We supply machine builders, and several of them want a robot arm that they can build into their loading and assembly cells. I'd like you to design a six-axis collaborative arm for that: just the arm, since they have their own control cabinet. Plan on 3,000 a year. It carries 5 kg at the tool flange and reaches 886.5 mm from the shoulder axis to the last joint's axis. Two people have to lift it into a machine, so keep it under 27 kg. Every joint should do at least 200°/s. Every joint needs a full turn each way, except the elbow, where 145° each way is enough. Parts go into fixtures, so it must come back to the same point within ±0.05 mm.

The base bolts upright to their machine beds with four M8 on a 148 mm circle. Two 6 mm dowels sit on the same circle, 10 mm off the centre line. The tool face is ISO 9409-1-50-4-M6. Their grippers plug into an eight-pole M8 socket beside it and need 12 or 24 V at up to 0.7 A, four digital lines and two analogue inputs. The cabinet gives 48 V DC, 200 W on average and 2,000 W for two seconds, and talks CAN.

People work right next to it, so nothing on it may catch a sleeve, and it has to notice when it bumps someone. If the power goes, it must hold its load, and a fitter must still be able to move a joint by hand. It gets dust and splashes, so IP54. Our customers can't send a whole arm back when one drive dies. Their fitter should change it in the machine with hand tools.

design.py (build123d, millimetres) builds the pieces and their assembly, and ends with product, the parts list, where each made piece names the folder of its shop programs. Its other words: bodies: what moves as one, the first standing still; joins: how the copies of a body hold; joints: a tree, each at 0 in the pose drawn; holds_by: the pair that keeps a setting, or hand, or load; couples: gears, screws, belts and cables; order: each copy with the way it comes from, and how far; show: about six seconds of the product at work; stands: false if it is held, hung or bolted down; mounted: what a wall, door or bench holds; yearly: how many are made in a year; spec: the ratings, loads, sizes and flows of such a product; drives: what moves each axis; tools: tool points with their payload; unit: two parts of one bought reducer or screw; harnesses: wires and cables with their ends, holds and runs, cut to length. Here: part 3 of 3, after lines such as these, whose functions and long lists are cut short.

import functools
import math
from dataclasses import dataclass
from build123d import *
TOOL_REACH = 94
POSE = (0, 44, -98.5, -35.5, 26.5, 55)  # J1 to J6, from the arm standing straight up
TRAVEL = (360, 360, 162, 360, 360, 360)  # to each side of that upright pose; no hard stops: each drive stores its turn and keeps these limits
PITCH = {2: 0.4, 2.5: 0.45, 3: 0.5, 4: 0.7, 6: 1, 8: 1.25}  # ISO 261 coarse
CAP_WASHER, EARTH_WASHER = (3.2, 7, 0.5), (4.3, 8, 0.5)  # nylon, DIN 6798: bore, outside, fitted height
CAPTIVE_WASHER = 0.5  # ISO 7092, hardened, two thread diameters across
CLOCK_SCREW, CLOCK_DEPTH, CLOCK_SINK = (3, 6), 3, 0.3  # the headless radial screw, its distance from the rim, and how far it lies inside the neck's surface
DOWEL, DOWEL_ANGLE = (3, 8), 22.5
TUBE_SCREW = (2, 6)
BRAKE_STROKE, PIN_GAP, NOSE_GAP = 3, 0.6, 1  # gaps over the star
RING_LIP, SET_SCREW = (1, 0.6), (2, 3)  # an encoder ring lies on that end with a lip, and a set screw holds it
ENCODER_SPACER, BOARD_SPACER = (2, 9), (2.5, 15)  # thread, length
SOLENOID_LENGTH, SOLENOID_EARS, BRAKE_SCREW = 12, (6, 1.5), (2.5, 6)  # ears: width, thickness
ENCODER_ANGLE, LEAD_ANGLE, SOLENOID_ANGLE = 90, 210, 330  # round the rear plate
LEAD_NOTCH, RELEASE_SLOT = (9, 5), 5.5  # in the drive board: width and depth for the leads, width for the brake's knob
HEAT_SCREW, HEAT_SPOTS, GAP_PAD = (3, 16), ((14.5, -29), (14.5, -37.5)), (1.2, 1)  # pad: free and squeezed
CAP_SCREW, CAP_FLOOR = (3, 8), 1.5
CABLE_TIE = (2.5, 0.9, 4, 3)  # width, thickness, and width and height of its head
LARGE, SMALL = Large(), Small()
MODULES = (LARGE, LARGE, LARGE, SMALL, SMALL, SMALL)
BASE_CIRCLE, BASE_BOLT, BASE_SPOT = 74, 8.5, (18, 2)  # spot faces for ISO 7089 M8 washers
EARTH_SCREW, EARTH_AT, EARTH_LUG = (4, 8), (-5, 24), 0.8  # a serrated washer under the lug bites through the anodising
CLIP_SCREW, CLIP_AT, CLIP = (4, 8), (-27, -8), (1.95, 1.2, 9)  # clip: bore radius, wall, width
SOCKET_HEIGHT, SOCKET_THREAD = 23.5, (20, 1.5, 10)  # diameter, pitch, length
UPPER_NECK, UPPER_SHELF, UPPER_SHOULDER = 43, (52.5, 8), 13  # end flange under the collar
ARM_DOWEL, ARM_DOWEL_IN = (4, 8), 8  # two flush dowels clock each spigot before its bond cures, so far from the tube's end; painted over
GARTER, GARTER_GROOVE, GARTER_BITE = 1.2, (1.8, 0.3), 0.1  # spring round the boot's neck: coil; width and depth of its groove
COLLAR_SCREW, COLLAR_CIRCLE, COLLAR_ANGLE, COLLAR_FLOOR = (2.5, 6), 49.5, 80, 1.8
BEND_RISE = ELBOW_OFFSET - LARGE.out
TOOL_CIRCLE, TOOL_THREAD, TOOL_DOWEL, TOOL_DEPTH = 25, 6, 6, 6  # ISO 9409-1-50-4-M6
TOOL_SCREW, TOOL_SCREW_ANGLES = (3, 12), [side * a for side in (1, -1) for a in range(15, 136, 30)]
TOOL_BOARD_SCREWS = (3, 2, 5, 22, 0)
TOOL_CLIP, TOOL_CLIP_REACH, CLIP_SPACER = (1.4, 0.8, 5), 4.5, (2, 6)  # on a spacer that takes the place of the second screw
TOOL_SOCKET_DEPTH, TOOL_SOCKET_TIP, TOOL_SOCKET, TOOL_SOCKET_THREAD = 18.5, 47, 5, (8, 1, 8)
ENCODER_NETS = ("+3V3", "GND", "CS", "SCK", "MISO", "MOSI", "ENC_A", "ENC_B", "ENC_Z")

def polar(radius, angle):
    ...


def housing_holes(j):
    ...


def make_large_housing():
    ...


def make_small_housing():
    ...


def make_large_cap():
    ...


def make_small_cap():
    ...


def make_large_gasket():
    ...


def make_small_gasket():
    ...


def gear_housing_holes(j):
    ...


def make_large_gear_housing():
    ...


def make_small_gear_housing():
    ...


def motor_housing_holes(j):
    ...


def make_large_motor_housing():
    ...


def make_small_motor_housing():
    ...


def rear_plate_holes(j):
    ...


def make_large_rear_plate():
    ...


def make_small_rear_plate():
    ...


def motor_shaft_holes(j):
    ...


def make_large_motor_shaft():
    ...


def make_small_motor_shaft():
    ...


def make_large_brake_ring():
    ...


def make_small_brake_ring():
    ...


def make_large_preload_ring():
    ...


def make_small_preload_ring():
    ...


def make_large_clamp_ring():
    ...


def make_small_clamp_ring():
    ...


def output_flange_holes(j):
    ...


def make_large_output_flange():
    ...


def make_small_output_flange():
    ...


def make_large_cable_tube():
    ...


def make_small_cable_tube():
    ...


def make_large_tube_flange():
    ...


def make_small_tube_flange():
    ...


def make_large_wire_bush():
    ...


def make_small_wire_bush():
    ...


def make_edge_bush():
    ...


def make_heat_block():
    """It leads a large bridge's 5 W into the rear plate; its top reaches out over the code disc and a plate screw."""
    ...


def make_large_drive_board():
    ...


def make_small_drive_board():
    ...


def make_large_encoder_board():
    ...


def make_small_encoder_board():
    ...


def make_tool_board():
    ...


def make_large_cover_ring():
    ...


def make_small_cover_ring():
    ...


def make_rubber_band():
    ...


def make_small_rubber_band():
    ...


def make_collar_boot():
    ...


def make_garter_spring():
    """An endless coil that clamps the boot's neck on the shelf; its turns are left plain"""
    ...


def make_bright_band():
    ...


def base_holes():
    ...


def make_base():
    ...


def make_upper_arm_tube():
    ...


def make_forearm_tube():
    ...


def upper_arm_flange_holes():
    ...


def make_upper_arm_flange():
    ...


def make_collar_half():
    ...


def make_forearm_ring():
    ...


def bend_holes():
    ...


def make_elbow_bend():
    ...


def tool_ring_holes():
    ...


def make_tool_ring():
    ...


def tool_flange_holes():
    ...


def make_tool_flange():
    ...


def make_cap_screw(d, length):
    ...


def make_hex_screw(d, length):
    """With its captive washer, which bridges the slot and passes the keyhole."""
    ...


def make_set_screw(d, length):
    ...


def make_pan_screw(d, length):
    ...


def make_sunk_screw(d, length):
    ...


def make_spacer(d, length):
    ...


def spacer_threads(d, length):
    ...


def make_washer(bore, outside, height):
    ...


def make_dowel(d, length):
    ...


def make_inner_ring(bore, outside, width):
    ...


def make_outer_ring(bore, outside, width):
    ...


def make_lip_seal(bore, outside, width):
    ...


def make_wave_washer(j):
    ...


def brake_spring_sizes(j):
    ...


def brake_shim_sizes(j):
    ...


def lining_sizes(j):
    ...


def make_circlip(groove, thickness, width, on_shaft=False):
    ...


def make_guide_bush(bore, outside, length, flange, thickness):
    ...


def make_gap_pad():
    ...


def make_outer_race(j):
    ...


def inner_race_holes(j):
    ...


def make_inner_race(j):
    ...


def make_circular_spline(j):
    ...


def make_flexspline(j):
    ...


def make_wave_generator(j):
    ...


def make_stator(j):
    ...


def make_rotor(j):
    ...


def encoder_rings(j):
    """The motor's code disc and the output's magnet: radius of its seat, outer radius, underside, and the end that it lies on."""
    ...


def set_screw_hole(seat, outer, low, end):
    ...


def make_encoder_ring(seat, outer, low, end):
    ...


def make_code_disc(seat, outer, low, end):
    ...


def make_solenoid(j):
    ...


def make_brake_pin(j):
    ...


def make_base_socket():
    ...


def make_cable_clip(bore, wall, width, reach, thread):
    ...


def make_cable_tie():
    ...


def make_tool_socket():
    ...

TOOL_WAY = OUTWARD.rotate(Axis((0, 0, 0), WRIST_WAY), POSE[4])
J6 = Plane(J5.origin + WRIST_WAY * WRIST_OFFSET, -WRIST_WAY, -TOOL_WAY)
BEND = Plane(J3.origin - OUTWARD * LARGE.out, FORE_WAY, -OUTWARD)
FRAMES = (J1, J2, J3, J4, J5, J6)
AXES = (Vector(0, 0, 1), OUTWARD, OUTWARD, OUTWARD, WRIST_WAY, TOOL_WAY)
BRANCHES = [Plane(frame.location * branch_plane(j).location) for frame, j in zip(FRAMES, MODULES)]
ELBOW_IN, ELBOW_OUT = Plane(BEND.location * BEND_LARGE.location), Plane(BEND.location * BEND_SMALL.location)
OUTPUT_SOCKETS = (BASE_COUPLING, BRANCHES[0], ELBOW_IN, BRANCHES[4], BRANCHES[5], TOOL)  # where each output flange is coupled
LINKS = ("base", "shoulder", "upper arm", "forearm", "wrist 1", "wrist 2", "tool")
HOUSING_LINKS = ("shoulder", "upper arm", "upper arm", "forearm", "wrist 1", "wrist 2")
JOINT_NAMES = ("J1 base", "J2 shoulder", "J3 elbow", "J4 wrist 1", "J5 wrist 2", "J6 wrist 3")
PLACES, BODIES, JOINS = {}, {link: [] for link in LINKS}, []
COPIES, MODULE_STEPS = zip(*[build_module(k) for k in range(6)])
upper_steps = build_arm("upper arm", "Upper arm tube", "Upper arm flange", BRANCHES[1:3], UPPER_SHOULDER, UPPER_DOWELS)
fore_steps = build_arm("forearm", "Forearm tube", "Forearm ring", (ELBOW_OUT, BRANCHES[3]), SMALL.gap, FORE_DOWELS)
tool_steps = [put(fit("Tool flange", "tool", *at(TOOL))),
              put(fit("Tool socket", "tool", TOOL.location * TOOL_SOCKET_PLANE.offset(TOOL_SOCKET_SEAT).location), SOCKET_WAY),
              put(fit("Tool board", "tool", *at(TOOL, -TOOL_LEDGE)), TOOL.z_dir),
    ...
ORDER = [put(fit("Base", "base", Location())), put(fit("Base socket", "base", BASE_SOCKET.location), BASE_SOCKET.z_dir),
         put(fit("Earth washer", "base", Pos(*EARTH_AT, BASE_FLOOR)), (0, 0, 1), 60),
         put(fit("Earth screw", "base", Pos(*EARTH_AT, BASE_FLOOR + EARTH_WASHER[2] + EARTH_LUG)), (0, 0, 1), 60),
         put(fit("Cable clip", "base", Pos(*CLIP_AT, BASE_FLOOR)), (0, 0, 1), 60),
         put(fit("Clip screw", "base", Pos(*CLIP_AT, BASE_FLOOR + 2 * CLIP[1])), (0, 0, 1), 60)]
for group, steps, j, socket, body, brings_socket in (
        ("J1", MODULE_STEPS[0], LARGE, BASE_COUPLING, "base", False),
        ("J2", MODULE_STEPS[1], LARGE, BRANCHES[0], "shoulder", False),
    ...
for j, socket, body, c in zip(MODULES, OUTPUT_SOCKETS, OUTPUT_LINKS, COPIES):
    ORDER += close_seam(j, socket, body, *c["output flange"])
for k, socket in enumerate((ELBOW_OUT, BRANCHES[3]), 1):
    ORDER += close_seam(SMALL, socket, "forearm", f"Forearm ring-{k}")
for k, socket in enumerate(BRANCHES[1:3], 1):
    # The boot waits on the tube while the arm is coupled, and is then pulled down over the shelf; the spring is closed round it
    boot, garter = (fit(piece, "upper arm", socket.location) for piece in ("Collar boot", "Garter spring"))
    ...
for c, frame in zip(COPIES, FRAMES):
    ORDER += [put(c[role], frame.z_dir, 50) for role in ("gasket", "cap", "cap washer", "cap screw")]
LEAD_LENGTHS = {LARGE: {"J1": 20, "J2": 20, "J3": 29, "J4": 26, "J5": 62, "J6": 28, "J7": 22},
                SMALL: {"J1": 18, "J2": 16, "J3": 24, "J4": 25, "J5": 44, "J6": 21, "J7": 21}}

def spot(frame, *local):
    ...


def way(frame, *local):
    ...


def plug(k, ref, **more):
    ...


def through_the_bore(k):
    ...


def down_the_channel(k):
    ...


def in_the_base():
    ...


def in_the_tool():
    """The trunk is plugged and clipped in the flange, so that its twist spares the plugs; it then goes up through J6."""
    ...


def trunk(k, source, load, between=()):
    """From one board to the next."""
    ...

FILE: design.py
def module_wiring(k):
    """The leads come up past the drive board, and are plugged on top of it."""
    j, frame, c = MODULES[k], FRAMES[k], COPIES[k]
    place = lambda radius, angle, z: spot(frame, *polar(radius, angle), z)
    notch = j.board_rim - LEAD_NOTCH[1] / 2

    def lead(on, radius, angle, z, out, pitch):
        return {"on": on[0], "by": "lead", "at": place(radius, angle, z), "out": way(frame, *out), "row": way(frame, *polar(1, angle + 90), 0), "pitch": pitch}

    def harness(name, ref, end, cores, *points):
        return {"name": f"J{k + 1} {name}", "after": c["encoder screw"][0], "ends": {"drive": plug(k, ref, after=c["board screw"][0]), name: end},
                "runs": [[name, LEAD_LENGTHS[j][ref], *points, "drive"]],
                "wires": [[net, f"drive.{pin}", f"{name}.{pin}", *rest] for pin, (net, *rest) in enumerate(cores, 1)]}

    colours = ("red", "black", "white", "yellow", "green", "blue", "grey", "brown", "violet")
    return [harness("motor", "J5", lead(c["stator"], j.stator - 2, LEAD_ANGLE, j.stack[1] + 1.8, (*polar(1, LEAD_ANGLE), 0), 2),
                    [(net, f"AWG{16 if j is LARGE else 22} PTFE {colour}", j.amps) for net, colour in zip("UVW", ("red", "yellow", "black"))],
                    place(j.stator + 5, LEAD_ANGLE, j.brake_top), place(notch, LEAD_ANGLE, j.board)),
            harness("brake", "J7", lead(c["solenoid"], j.brake_leads, SOLENOID_ANGLE, j.plate_top + SOLENOID_LENGTH, (0, 0, 1), 1),
                    [("+12V", "AWG28 PTFE red", 0.2), ("BRAKE", "AWG28 PTFE black", 0.2)], place(j.brake_leads, SOLENOID_ANGLE, j.board + 6)),
            harness("encoders", "J6", {"board": c["encoder board"][0], "ref": "J1"},
                    [(net, f"AWG30 PTFE {colour}", 0.05) for net, colour in zip(ENCODER_NETS, colours)], place(notch, ENCODER_ANGLE, j.board))]


BASE_END, EARTH_LEAD = in_the_base()
TOOL_END, TOOL_TAIL = in_the_tool()
HARNESSES = [EARTH_LEAD, TOOL_TAIL, *(harness for k in range(6) for harness in module_wiring(k)),
             trunk(0, BASE_END, through_the_bore(0)),
             trunk(1, down_the_channel(0), through_the_bore(1)),
             trunk(2, down_the_channel(1), down_the_channel(2), [spot(socket, 0, 0, UPPER_SHOULDER) for socket in BRANCHES[1:3]]),
             trunk(3, through_the_bore(2), down_the_channel(3), [spot(BEND, 15, 0, BEND_RISE - 15), spot(ELBOW_OUT, 0, 0, 0), spot(BRANCHES[3], 5, 0, 0)]),
             trunk(4, through_the_bore(3), down_the_channel(4)),
             trunk(5, through_the_bore(4), down_the_channel(5)),
             trunk(6, through_the_bore(5), TOOL_END)]

# ================================================================ list of pieces
ORANGE, BLACK_METAL, BLACK_PLASTIC = "#ff9410 paint", "black anodised", "black plastic"


def made(name, material, finish, holes=(), **more):
    threads = [thread for pattern in holes for thread in pattern.threads()]
    return {name: {"folder": name.lower().replace(" ", "_"), "material": material, "finish": finish, **({"threads": threads} if threads else {}), **more}}


def unit(what, grams, finish="steel", material="steel", **more):
    return {"bought": what, "grams": grams, "finish": finish, "material": material, **more}


def screw(standard, d, length, finish="blackened steel"):
    return {"bought": f"{standard} M{d:g}x{length:g}", "finish": finish}


def spacer(d, length, grams):
    return unit(f"hexagon spacer M{d:g} x {length:g}, male and female, nickel-plated brass", grams, "nickel", "brass", threads=spacer_threads(d, length))


def male_thread(d, pitch, length):
    return [{"male": True, "d": d, "pitch": pitch, "from": [0, 0, 0], "to": [0, 0, -length]}]


def module_pieces(j):
    n, pick = j.name, lambda large, small: large if j is LARGE else small
    gear = f"strain wave reducer component set, cup type, size {pick(25, 14)}, {j.ratio}:1"
    motor = pick("frameless brushless motor 88 x 25, 48 V 750 W, 1.6 N m rated at 4500 rpm, 4 N m peak",
                 "frameless brushless motor 50 x 19, 48 V 125 W, 0.3 N m rated at 4000 rpm, 0.9 N m peak")
    race = f"sealed crossed roller bearing with mounting holes and spigot, {2 * j.race:g} x {j.race_top - j.hub:g}"
    bearing, tube_bearing = pick("sealed ball bearing 6806-2RS, 30 x 42 x 7", "sealed ball bearing 6803-2RS, 17 x 26 x 5"), pick("ball bearing 6802-2Z, 15 x 24 x 5", "ball bearing MR148-2Z, 8 x 14 x 4")
    solenoid = f"pin brake solenoid actuator 12 V {pick(2.4, 1.2)} W with return spring, hardened pin and release knob, stroke {BRAKE_STROKE}"
    seal = lambda size: "radial shaft seal {} x {} x {}".format(*size)
    return {
        **made(f"{n} housing", "aluminium A380", ORANGE, housing_holes(j)),
        **made(f"{n} cap", "PC-ABS", BLACK_PLASTIC),
        **made(f"{n} gasket", "foam", "black rubber"),
        **made(f"{n} gear housing", "aluminium 6061-T6", "aluminium", gear_housing_holes(j)),
        **made(f"{n} motor housing", "aluminium 6061-T6", "aluminium", motor_housing_holes(j)),
        **made(f"{n} rear plate", "aluminium 6061-T6", "aluminium", rear_plate_holes(j)),
        **made(f"{n} motor shaft", "alloy steel 42CrMo4", "steel", motor_shaft_holes(j)),
        **made(f"{n} brake ring", "spring steel", "dark grey steel"),
        **made(f"{n} preload ring", "steel DC01", "dark grey steel"),
        **made(f"{n} clamp ring", "alloy steel 42CrMo4", "steel"),
        **made(f"{n} output flange", "aluminium 7075-T6", BLACK_METAL, output_flange_holes(j)),
        **made(f"{n} cable tube", "alloy steel 42CrMo4", "steel"),
        **made(f"{n} tube flange", "stainless steel 303", "stainless steel"),
        **made(f"{n} wire bush", "TPE", "white plastic"),
        **made(f"{n} cover ring", "acetal (POM)", BLACK_PLASTIC, flexible=True),
        **made(f"{n} drive board", "FR4", "green plastic"),
        **made(f"{n} encoder board", "FR4", "green plastic"),
        f"{n} stator": unit(motor, pick(640, 135), "copper"),
        f"{n} rotor": unit(motor, pick(135, 32)),
        f"{n} circular spline": unit(gear, pick(180, 40)),
        f"{n} flexspline": unit(gear, pick(65, 17)),
        f"{n} wave generator": unit(gear, pick(175, 33)),
        f"{n} outer race": unit(race, pick(540, 125)),
        f"{n} inner race": unit(race, pick(490, 145), threads=[t for h in inner_race_holes(j) for t in h.threads()]),
        f"{n} bearing outer ring": unit(bearing, pick(16, 5)),
        f"{n} bearing inner ring": unit(bearing, pick(10, 3)),
        f"{n} tube bearing outer ring": unit(tube_bearing, pick(4.5, 1.4)),
        f"{n} tube bearing inner ring": unit(tube_bearing, pick(2.5, 0.8)),
        f"{n} shaft seal": unit(seal(j.seal), pick(3, 1.3), "black rubber", "rubber NBR"),
        f"{n} tube seal": unit(seal(j.tube_seal), pick(1.1, 0.3), "black rubber", "rubber NBR"),
        f"{n} wave washer": unit(f"wave spring washer for a {j.bearing[1]} bearing, free height 1.6", pick(1, 0.4), material="spring steel"),
        f"{n} circlip": unit(f"circlip for bores, without lugs, SB {j.tube_bearing[1]}", pick(1.1, 0.4), "blackened steel", "spring steel", flexible=True),
        f"{n} bearing circlip": unit(f"circlip for bores, without lugs, SB {j.bearing[1]}", pick(3.2, 1.2), "blackened steel", "spring steel", flexible=True),
        f"{n} brake circlip": unit(f"circlip for shafts, without lugs, SW {2 * j.brake_seat}", pick(2.7, 1.1), "blackened steel", "spring steel", flexible=True),
        f"{n} brake spring": unit("wave spring washer of several turns with flat ends, {:g} x {:g}".format(*brake_spring_sizes(j))
                                  + ", free height {0}, {2} N at {1}".format(*j.brake_spring), pick(5, 1), material="spring steel"),
        f"{n} brake shim": unit(f"shim ring DIN 988, {2 * j.brake_seat} x {2 * j.shim:g}, thickness picked on the bench", pick(3.1, 1.2)),
        f"{n} brake lining": unit("friction lining ring, resin-bonded, for dry running, {:g} x {:g} x {:g}".format(*lining_sizes(j)), pick(0.6, 0.25), "brown plastic", "bakelite"),
        f"{n} cup dowel": unit("hardened dowel pin ISO 8734, {} x {}".format(*j.cup_dowels[1:3]), pick(1, 0.4)),
        f"{n} guide bush": unit("flanged polymer plain bush {} x {} x {}".format(*j.guide), pick(0.4, 0.1), "white plastic", "acetal (POM)"),
        f"{n} motor encoder ring": unit(f"reflective optical code disc on a hub, {j.bearing[0]} x {2 * j.motor_ring:g}", pick(8, 3.5), "aluminium", "aluminium",
                                        threads=set_screw_hole(*encoder_rings(j)["motor"]).threads()),
        f"{n} output encoder ring": unit(f"absolute magnetic encoder ring on a hub, {2 * j.tube:g} x {2 * j.output_ring:g}", pick(8, 3), "dark grey plastic",
                                         threads=set_screw_hole(*encoder_rings(j)["output"]).threads()),
        f"{n} solenoid": unit(solenoid, pick(18, 8), "nickel"),
        f"{n} brake pin": unit(solenoid, pick(3.7, 1.6)),
        f"{n} cap post": spacer(CAP_SCREW[0], j.post_length, 4.5),
        f"{n} coupling screw": unit("hexagon screw M{} x {} with captive washer, class 10.9".format(*j.coupling), pick(2.2, 1), "blackened steel",
                                    threads=male_thread(j.coupling[0], PITCH[j.coupling[0]], j.coupling[1] - CAPTIVE_WASHER)),
        **{f"{n} {role} screw": screw("ISO4762", *getattr(j, f"{role}_screws")[1:3]) for role in ("race", "tie", "spline", "plate", "cup", "flange", "cam")}}


PIECES = {
    **made("Base", "aluminium 6061-T6", BLACK_METAL, base_holes()),
    **module_pieces(LARGE),
    **module_pieces(SMALL),
    **made("Upper arm tube", "aluminium 6063-T6", ORANGE),
    **made("Upper arm flange", "aluminium 6061-T6", BLACK_METAL, upper_arm_flange_holes()),
    **made("Collar half", "PC-ABS", BLACK_PLASTIC),
    **made("Collar boot", "rubber NBR", "black rubber"),
    **made("Elbow bend", "aluminium A356", ORANGE, bend_holes()),
    **made("Forearm tube", "aluminium 6063-T6", ORANGE),
    **made("Forearm ring", "aluminium 6061-T6", "aluminium"),
    **made("Rubber band", "rubber NBR", "black rubber"),
    **made("Small rubber band", "rubber NBR", "black rubber"),
    **made("Edge bush", "TPE", "white plastic"),
    **made("Heat block", "aluminium 6063-T6", "aluminium"),
    **made("Bright band", "stainless spring steel 301", "chrome", flexible=True),
    **made("Tool ring", "aluminium 6061-T6", BLACK_METAL, tool_ring_holes()),
    **made("Tool flange", "aluminium 6061-T6", BLACK_METAL, tool_flange_holes()),
    **made("Tool board", "FR4", "green plastic"),
    "Base socket": unit("circular panel socket M20, 5 poles, 250 V 25 A, IP67, with potted leads, four in each power contact", 70, "nickel", "brass", threads=male_thread(*SOCKET_THREAD)),
    "Tool socket": unit("M8 panel socket, 8 poles, 30 V 1.5 A, with leads and knurled dust cap", 8, "chrome", "brass", threads=male_thread(*TOOL_SOCKET_THREAD)),
    "Encoder spacer": spacer(*ENCODER_SPACER, 1),
    "Board spacer": spacer(*BOARD_SPACER, 2),
    "Flange dowel": {"bought": "ISO2338 {}x{}".format(*DOWEL)},
    "Tube flange screw": screw("ISO7045", *TUBE_SCREW, "stainless steel"),
    "Small board screw": screw("ISO7045", *TOOL_BOARD_SCREWS[1:3], "stainless steel"),
    "Drive board screw": screw("ISO7045", BOARD_SPACER[0], 6, "stainless steel"),
    "Brake screw": screw("ISO4762", *BRAKE_SCREW),
    "Encoder set screw": screw("ISO4026", *SET_SCREW, "stainless steel"),
    "Heat block screw": screw("ISO4762", *HEAT_SCREW),
    "Gap pad": unit(f"self-adhesive insulating thermal gap pad, 3 W/mK, {GAP_PAD[0]} thick", 2, "grey rubber", "silicone"),
    "Arm dowel": {"bought": "ISO2338 {}x{}".format(*ARM_DOWEL), "finish": ORANGE},
    "Cap screw": screw("ISO4762", *CAP_SCREW),
    "Cap sealing washer": {"bought": f"NYLON M{CAP_SCREW[0]}", "finish": BLACK_PLASTIC},
    "Radial screw": screw("ISO4026", *CLOCK_SCREW),
    "Collar screw": screw("ISO4762", *COLLAR_SCREW),
    "Earth screw": screw("ISO4762", *EARTH_SCREW, "zinc steel"),
    "Earth washer": unit("serrated lock washer DIN 6798 A 4.3", 0.2, "zinc steel", "spring steel"),
    "Cable clip": unit(f"rubber-lined nylon P-clip {2 * CLIP[0]:g}, for an M4 screw", 0.5, BLACK_PLASTIC, "PA6"),
    "Tool clip": unit(f"rubber-lined nylon P-clip {2 * TOOL_CLIP[0]:g}, for an M2 screw", 0.1, BLACK_PLASTIC, "PA6"),
    "Cable tie": unit(f"cable tie {CABLE_TIE[0]} x 100, heat-stabilised nylon, drawn to 40 N with a gun and cut off", 0.1, BLACK_PLASTIC, "PA6", flexible=True),
    "Garter spring": unit(f"stainless garter spring with screwed ends, coil {GARTER}, 100 inside when free, 5 N as fitted", 0.8, "stainless steel", "stainless spring steel 301", flexible=True),
    "Clip spacer": spacer(*CLIP_SPACER, 0.7),
    "Clip screw": screw("ISO4762", *CLIP_SCREW),

    "Tool ring screw": screw("ISO10642", *TOOL_SCREW, "stainless steel"),
}


def placed(piece, shape):
    return [place * shape for place in PLACES[piece]]


if __name__ == "__main__":
    assembly = Compound(children=[
        *placed("Base", make_base()),  # Base
        *placed("Large housing", make_large_housing()),  # Large housing
        *placed("Large cap", make_large_cap()),  # Large cap
        *placed("Large gasket", make_large_gasket()),  # Large gasket
        *placed("Large gear housing", make_large_gear_housing()),  # Large gear housing
        *placed("Large motor housing", make_large_motor_housing()),  # Large motor housing
        *placed("Large rear plate", make_large_rear_plate()),  # Large rear plate
        *placed("Large motor shaft", make_large_motor_shaft()),  # Large motor shaft
        *placed("Large brake ring", make_large_brake_ring()),  # Large brake ring
        *placed("Large preload ring", make_large_preload_ring()),  # Large preload ring
        *placed("Large clamp ring", make_large_clamp_ring()),  # Large clamp ring
        *placed("Large output flange", make_large_output_flange()),  # Large output flange
        *placed("Large cable tube", make_large_cable_tube()),  # Large cable tube
        *placed("Large tube flange", make_large_tube_flange()),  # Large tube flange
        *placed("Large wire bush", make_large_wire_bush()),  # Large wire bush
        *placed("Large cover ring", make_large_cover_ring()),  # Large cover ring
        *placed("Large drive board", make_large_drive_board()),  # Large drive board
        *placed("Large encoder board", make_large_encoder_board()),  # Large encoder board
        *placed("Large stator", make_stator(LARGE)),  # Large stator
        *placed("Large rotor", make_rotor(LARGE)),  # Large rotor
        *placed("Large circular spline", make_circular_spline(LARGE)),  # Large circular spline
        *placed("Large flexspline", make_flexspline(LARGE)),  # Large flexspline
        *placed("Large wave generator", make_wave_generator(LARGE)),  # Large wave generator
        *placed("Large outer race", make_outer_race(LARGE)),  # Large outer race
        *placed("Large inner race", make_inner_race(LARGE)),  # Large inner race
        *placed("Large bearing outer ring", make_outer_ring(*LARGE.bearing)),  # Large bearing outer ring
        *placed("Large bearing inner ring", make_inner_ring(*LARGE.bearing)),  # Large bearing inner ring
        *placed("Large tube bearing outer ring", make_outer_ring(*LARGE.tube_bearing)),  # Large tube bearing outer ring
        *placed("Large tube bearing inner ring", make_inner_ring(*LARGE.tube_bearing)),  # Large tube bearing inner ring
        *placed("Large shaft seal", make_lip_seal(*LARGE.seal)),  # Large shaft seal
        *placed("Large tube seal", make_lip_seal(*LARGE.tube_seal)),  # Large tube seal
        *placed("Large wave washer", make_wave_washer(LARGE)),  # Large wave washer
        *placed("Large circlip", make_circlip(*LARGE.tube_clip)),  # Large circlip
        *placed("Large bearing circlip", make_circlip(*LARGE.front_clip)),  # Large bearing circlip
        *placed("Large brake circlip", make_circlip(*LARGE.brake_clip, on_shaft=True)),  # Large brake circlip
        *placed("Large brake spring", make_washer(*brake_spring_sizes(LARGE))),  # Large brake spring
        *placed("Large brake shim", make_washer(*brake_shim_sizes(LARGE))),  # Large brake shim
        *placed("Large brake lining", make_washer(*lining_sizes(LARGE))),  # Large brake lining
        *placed("Large cup dowel", make_dowel(*LARGE.cup_dowels[1:3])),  # Large cup dowel
        *placed("Large guide bush", make_guide_bush(*LARGE.guide)),  # Large guide bush
        *placed("Large motor encoder ring", make_code_disc(*encoder_rings(LARGE)["motor"])),  # Large motor encoder ring
        *placed("Large output encoder ring", make_encoder_ring(*encoder_rings(LARGE)["output"])),  # Large output encoder ring
        *placed("Large solenoid", make_solenoid(LARGE)),  # Large solenoid
        *placed("Large brake pin", make_brake_pin(LARGE)),  # Large brake pin
        *placed("Large cap post", make_spacer(CAP_SCREW[0], LARGE.post_length)),  # Large cap post
        *placed("Large coupling screw", make_hex_screw(*LARGE.coupling)),  # Large coupling screw
        *placed("Large race screw", make_cap_screw(*LARGE.race_screws[1:3])),  # Large race screw
        *placed("Large tie screw", make_cap_screw(*LARGE.tie_screws[1:3])),  # Large tie screw
        *placed("Large spline screw", make_cap_screw(*LARGE.spline_screws[1:3])),  # Large spline screw
        *placed("Large plate screw", make_cap_screw(*LARGE.plate_screws[1:3])),  # Large plate screw
        *placed("Large cup screw", make_cap_screw(*LARGE.cup_screws[1:3])),  # Large cup screw
        *placed("Large flange screw", make_cap_screw(*LARGE.flange_screws[1:3])),  # Large flange screw
        *placed("Large cam screw", make_cap_screw(*LARGE.cam_screws[1:3])),  # Large cam screw
        *placed("Small housing", make_small_housing()),  # Small housing
        *placed("Small cap", make_small_cap()),  # Small cap
        *placed("Small gasket", make_small_gasket()),  # Small gasket
        *placed("Small gear housing", make_small_gear_housing()),  # Small gear housing
        *placed("Small motor housing", make_small_motor_housing()),  # Small motor housing
        *placed("Small rear plate", make_small_rear_plate()),  # Small rear plate
        *placed("Small motor shaft", make_small_motor_shaft()),  # Small motor shaft
        *placed("Small brake ring", make_small_brake_ring()),  # Small brake ring
        *placed("Small preload ring", make_small_preload_ring()),  # Small preload ring
        *placed("Small clamp ring", make_small_clamp_ring()),  # Small clamp ring
        *placed("Small output flange", make_small_output_flange()),  # Small output flange
        *placed("Small cable tube", make_small_cable_tube()),  # Small cable tube
        *placed("Small tube flange", make_small_tube_flange()),  # Small tube flange
        *placed("Small wire bush", make_small_wire_bush()),  # Small wire bush
        *placed("Small cover ring", make_small_cover_ring()),  # Small cover ring
        *placed("Small drive board", make_small_drive_board()),  # Small drive board
        *placed("Small encoder board", make_small_encoder_board()),  # Small encoder board
        *placed("Small stator", make_stator(SMALL)),  # Small stator
        *placed("Small rotor", make_rotor(SMALL)),  # Small rotor
        *placed("Small circular spline", make_circular_spline(SMALL)),  # Small circular spline
        *placed("Small flexspline", make_flexspline(SMALL)),  # Small flexspline
        *placed("Small wave generator", make_wave_generator(SMALL)),  # Small wave generator
        *placed("Small outer race", make_outer_race(SMALL)),  # Small outer race
        *placed("Small inner race", make_inner_race(SMALL)),  # Small inner race
        *placed("Small bearing outer ring", make_outer_ring(*SMALL.bearing)),  # Small bearing outer ring
        *placed("Small bearing inner ring", make_inner_ring(*SMALL.bearing)),  # Small bearing inner ring
        *placed("Small tube bearing outer ring", make_outer_ring(*SMALL.tube_bearing)),  # Small tube bearing outer ring
        *placed("Small tube bearing inner ring", make_inner_ring(*SMALL.tube_bearing)),  # Small tube bearing inner ring
        *placed("Small shaft seal", make_lip_seal(*SMALL.seal)),  # Small shaft seal
        *placed("Small tube seal", make_lip_seal(*SMALL.tube_seal)),  # Small tube seal
        *placed("Small wave washer", make_wave_washer(SMALL)),  # Small wave washer
        *placed("Small circlip", make_circlip(*SMALL.tube_clip)),  # Small circlip
        *placed("Small bearing circlip", make_circlip(*SMALL.front_clip)),  # Small bearing circlip
        *placed("Small brake circlip", make_circlip(*SMALL.brake_clip, on_shaft=True)),  # Small brake circlip
        *placed("Small brake spring", make_washer(*brake_spring_sizes(SMALL))),  # Small brake spring
        *placed("Small brake shim", make_washer(*brake_shim_sizes(SMALL))),  # Small brake shim
        *placed("Small brake lining", make_washer(*lining_sizes(SMALL))),  # Small brake lining
        *placed("Small cup dowel", make_dowel(*SMALL.cup_dowels[1:3])),  # Small cup dowel
        *placed("Small guide bush", make_guide_bush(*SMALL.guide)),  # Small guide bush
        *placed("Small motor encoder ring", make_code_disc(*encoder_rings(SMALL)["motor"])),  # Small motor encoder ring
        *placed("Small output encoder ring", make_encoder_ring(*encoder_rings(SMALL)["output"])),  # Small output encoder ring
        *placed("Small solenoid", make_solenoid(SMALL)),  # Small solenoid
        *placed("Small brake pin", make_brake_pin(SMALL)),  # Small brake pin
        *placed("Small cap post", make_spacer(CAP_SCREW[0], SMALL.post_length)),  # Small cap post
        *placed("Small coupling screw", make_hex_screw(*SMALL.coupling)),  # Small coupling screw
        *placed("Small race screw", make_cap_screw(*SMALL.race_screws[1:3])),  # Small race screw
        *placed("Small tie screw", make_cap_screw(*SMALL.tie_screws[1:3])),  # Small tie screw
        *placed("Small spline screw", make_cap_screw(*SMALL.spline_screws[1:3])),  # Small spline screw
        *placed("Small plate screw", make_cap_screw(*SMALL.plate_screws[1:3])),  # Small plate screw
        *placed("Small cup screw", make_cap_screw(*SMALL.cup_screws[1:3])),  # Small cup screw
        *placed("Small flange screw", make_cap_screw(*SMALL.flange_screws[1:3])),  # Small flange screw
        *placed("Small cam screw", make_cap_screw(*SMALL.cam_screws[1:3])),  # Small cam screw
        *placed("Upper arm tube", make_upper_arm_tube()),  # Upper arm tube
        *placed("Upper arm flange", make_upper_arm_flange()),  # Upper arm flange
        *placed("Collar half", make_collar_half()),  # Collar half
        *placed("Collar boot", make_collar_boot()),  # Collar boot
        *placed("Elbow bend", make_elbow_bend()),  # Elbow bend
        *placed("Forearm tube", make_forearm_tube()),  # Forearm tube
        *placed("Forearm ring", make_forearm_ring()),  # Forearm ring
        *placed("Rubber band", make_rubber_band()),  # Rubber band
        *placed("Small rubber band", make_small_rubber_band()),  # Small rubber band
        *placed("Edge bush", make_edge_bush()),  # Edge bush
        *placed("Heat block", make_heat_block()),  # Heat block
        *placed("Bright band", make_bright_band()),  # Bright band
        *placed("Tool ring", make_tool_ring()),  # Tool ring
        *placed("Tool flange", make_tool_flange()),  # Tool flange
        *placed("Tool board", make_tool_board()),  # Tool board
        *placed("Base socket", make_base_socket()),  # Base socket
        *placed("Tool socket", make_tool_socket()),  # Tool socket
        *placed("Encoder spacer", make_spacer(*ENCODER_SPACER)),  # Encoder spacer
        *placed("Board spacer", make_spacer(*BOARD_SPACER)),  # Board spacer
        *placed("Flange dowel", make_dowel(*DOWEL)),  # Flange dowel
        *placed("Tube flange screw", make_pan_screw(*TUBE_SCREW)),  # Tube flange screw
        *placed("Small board screw", make_pan_screw(*TOOL_BOARD_SCREWS[1:3])),  # Small board screw
        *placed("Drive board screw", make_pan_screw(BOARD_SPACER[0], 6)),  # Drive board screw
        *placed("Brake screw", make_cap_screw(*BRAKE_SCREW)),  # Brake screw
        *placed("Encoder set screw", make_set_screw(*SET_SCREW)),  # Encoder set screw
        *placed("Heat block screw", make_cap_screw(*HEAT_SCREW)),  # Heat block screw
        *placed("Gap pad", make_gap_pad()),  # Gap pad
        *placed("Arm dowel", make_dowel(*ARM_DOWEL)),  # Arm dowel
        *placed("Cap screw", make_cap_screw(*CAP_SCREW)),  # Cap screw
        *placed("Cap sealing washer", make_washer(*CAP_WASHER)),  # Cap sealing washer
        *placed("Radial screw", make_set_screw(*CLOCK_SCREW)),  # Radial screw
        *placed("Collar screw", make_cap_screw(*COLLAR_SCREW)),  # Collar screw
        *placed("Earth screw", make_cap_screw(*EARTH_SCREW)),  # Earth screw
        *placed("Earth washer", make_washer(*EARTH_WASHER)),  # Earth washer
        *placed("Cable clip", make_cable_clip(*CLIP, -CLIP_AT[1], CLIP_SCREW[0])),  # Cable clip
        *placed("Tool clip", make_cable_clip(*TOOL_CLIP, TOOL_CLIP_REACH, CLIP_SPACER[0])),  # Tool clip
        *placed("Cable tie", make_cable_tie()),  # Cable tie
        *placed("Garter spring", make_garter_spring()),  # Garter spring
        *placed("Clip spacer", make_spacer(*CLIP_SPACER)),  # Clip spacer
        *placed("Clip screw", make_cap_screw(*CLIP_SCREW)),  # Clip screw
        *placed("Tool ring screw", make_sunk_screw(*TOOL_SCREW)),  # Tool ring screw
    ])

product = {
    "name": "Six-axis collaborative robot arm, 5 kg",
    "yearly": 3000,
    "pieces": PIECES,
    "bodies": BODIES,
    "joins": JOINS,
    "joints": [
        *[{"name": name, "type": "hinge", "on": LINKS[k], "moves": LINKS[k + 1], "at": list(OUTPUT_SOCKETS[k].offset(MODULES[k].out + MODULES[k].web).origin),
           "axis": list(AXES[k]), "range": [-TRAVEL[k] - POSE[k], TRAVEL[k] - POSE[k]]} for k, name in enumerate(JOINT_NAMES)],
        *[{"name": f"J{k + 1} rotor", "type": "hinge", "on": HOUSING_LINKS[k], "moves": f"J{k + 1} rotor", "at": list(FRAMES[k].origin),
           "axis": list(AXES[k] if HOUSING_LINKS[k] == LINKS[k] else -AXES[k])} for k in range(6)],
        *[{"name": f"J{k + 1} slip clutch", "type": "hinge", "on": f"J{k + 1} rotor", "moves": f"J{k + 1} brake star", "axis": list(FRAMES[k].z_dir),
           "at": list(FRAMES[k].offset(j.star).origin), "holds_by": COPIES[k]["brake lining"][:1] + COPIES[k]["brake ring"]} for k, j in enumerate(MODULES)],
        *[{"name": f"J{k + 1} brake", "type": "slide", "on": HOUSING_LINKS[k], "moves": f"J{k + 1} brake pin", "axis": list(-FRAMES[k].z_dir),
           "at": list(FRAMES[k].from_local_coords((*polar(j.pin_circle, SOLENOID_ANGLE), j.plate_top))), "range": [0, BRAKE_STROKE],
           "holds_by": COPIES[k]["solenoid"] + COPIES[k]["brake pin"]} for k, j in enumerate(MODULES)]],
    "couples": [{"follows": f"J{k + 1} rotor", "drive": JOINT_NAMES[k], "ratio": -j.ratio, "between": COPIES[k]["wave generator"] + COPIES[k]["flexspline"], "unit": True}
                for k, j in enumerate(MODULES)],
    "drives": [{"joint": name, "by": c["stator"] + c["rotor"], "rated": j.rated, "peak": j.peak, "speed": j.speed, "brake": True}
               for name, c, j in zip(JOINT_NAMES, COPIES, MODULES)],
    "tools": [{"on": "Tool flange-1", "at": list(J6.origin + TOOL_WAY * TOOL_REACH), "payload_kg": 5}],
    "harnesses": HARNESSES,
    "order": ORDER,
    "show": [{"move": dict(zip(JOINT_NAMES, angles)), "seconds": seconds} for angles, seconds in (
        ((-30, -64, 5, 59, 63.5, 0), 1.4), ((-30, -78, -3, 81, 63.5, 0), 0.7), ((20, -50, 20, 30, 63.5, -120), 0.9),
        ((75, -86, 15, 71, 63.5, -370), 1.4), ((0, 0, 0, 0, 0, 0), 1.8))],
    "stands": False,
    "mounted": ["Base-1"],
    # The maker's figures.
    "spec": {"grams": 24000, "volts": 48, "watts": 200, "ip": 54, "mates": [["Tool flange-1", f"PCD {2 * TOOL_CIRCLE}"], ["Base-1", f"PCD {2 * BASE_CIRCLE}"]]},
}
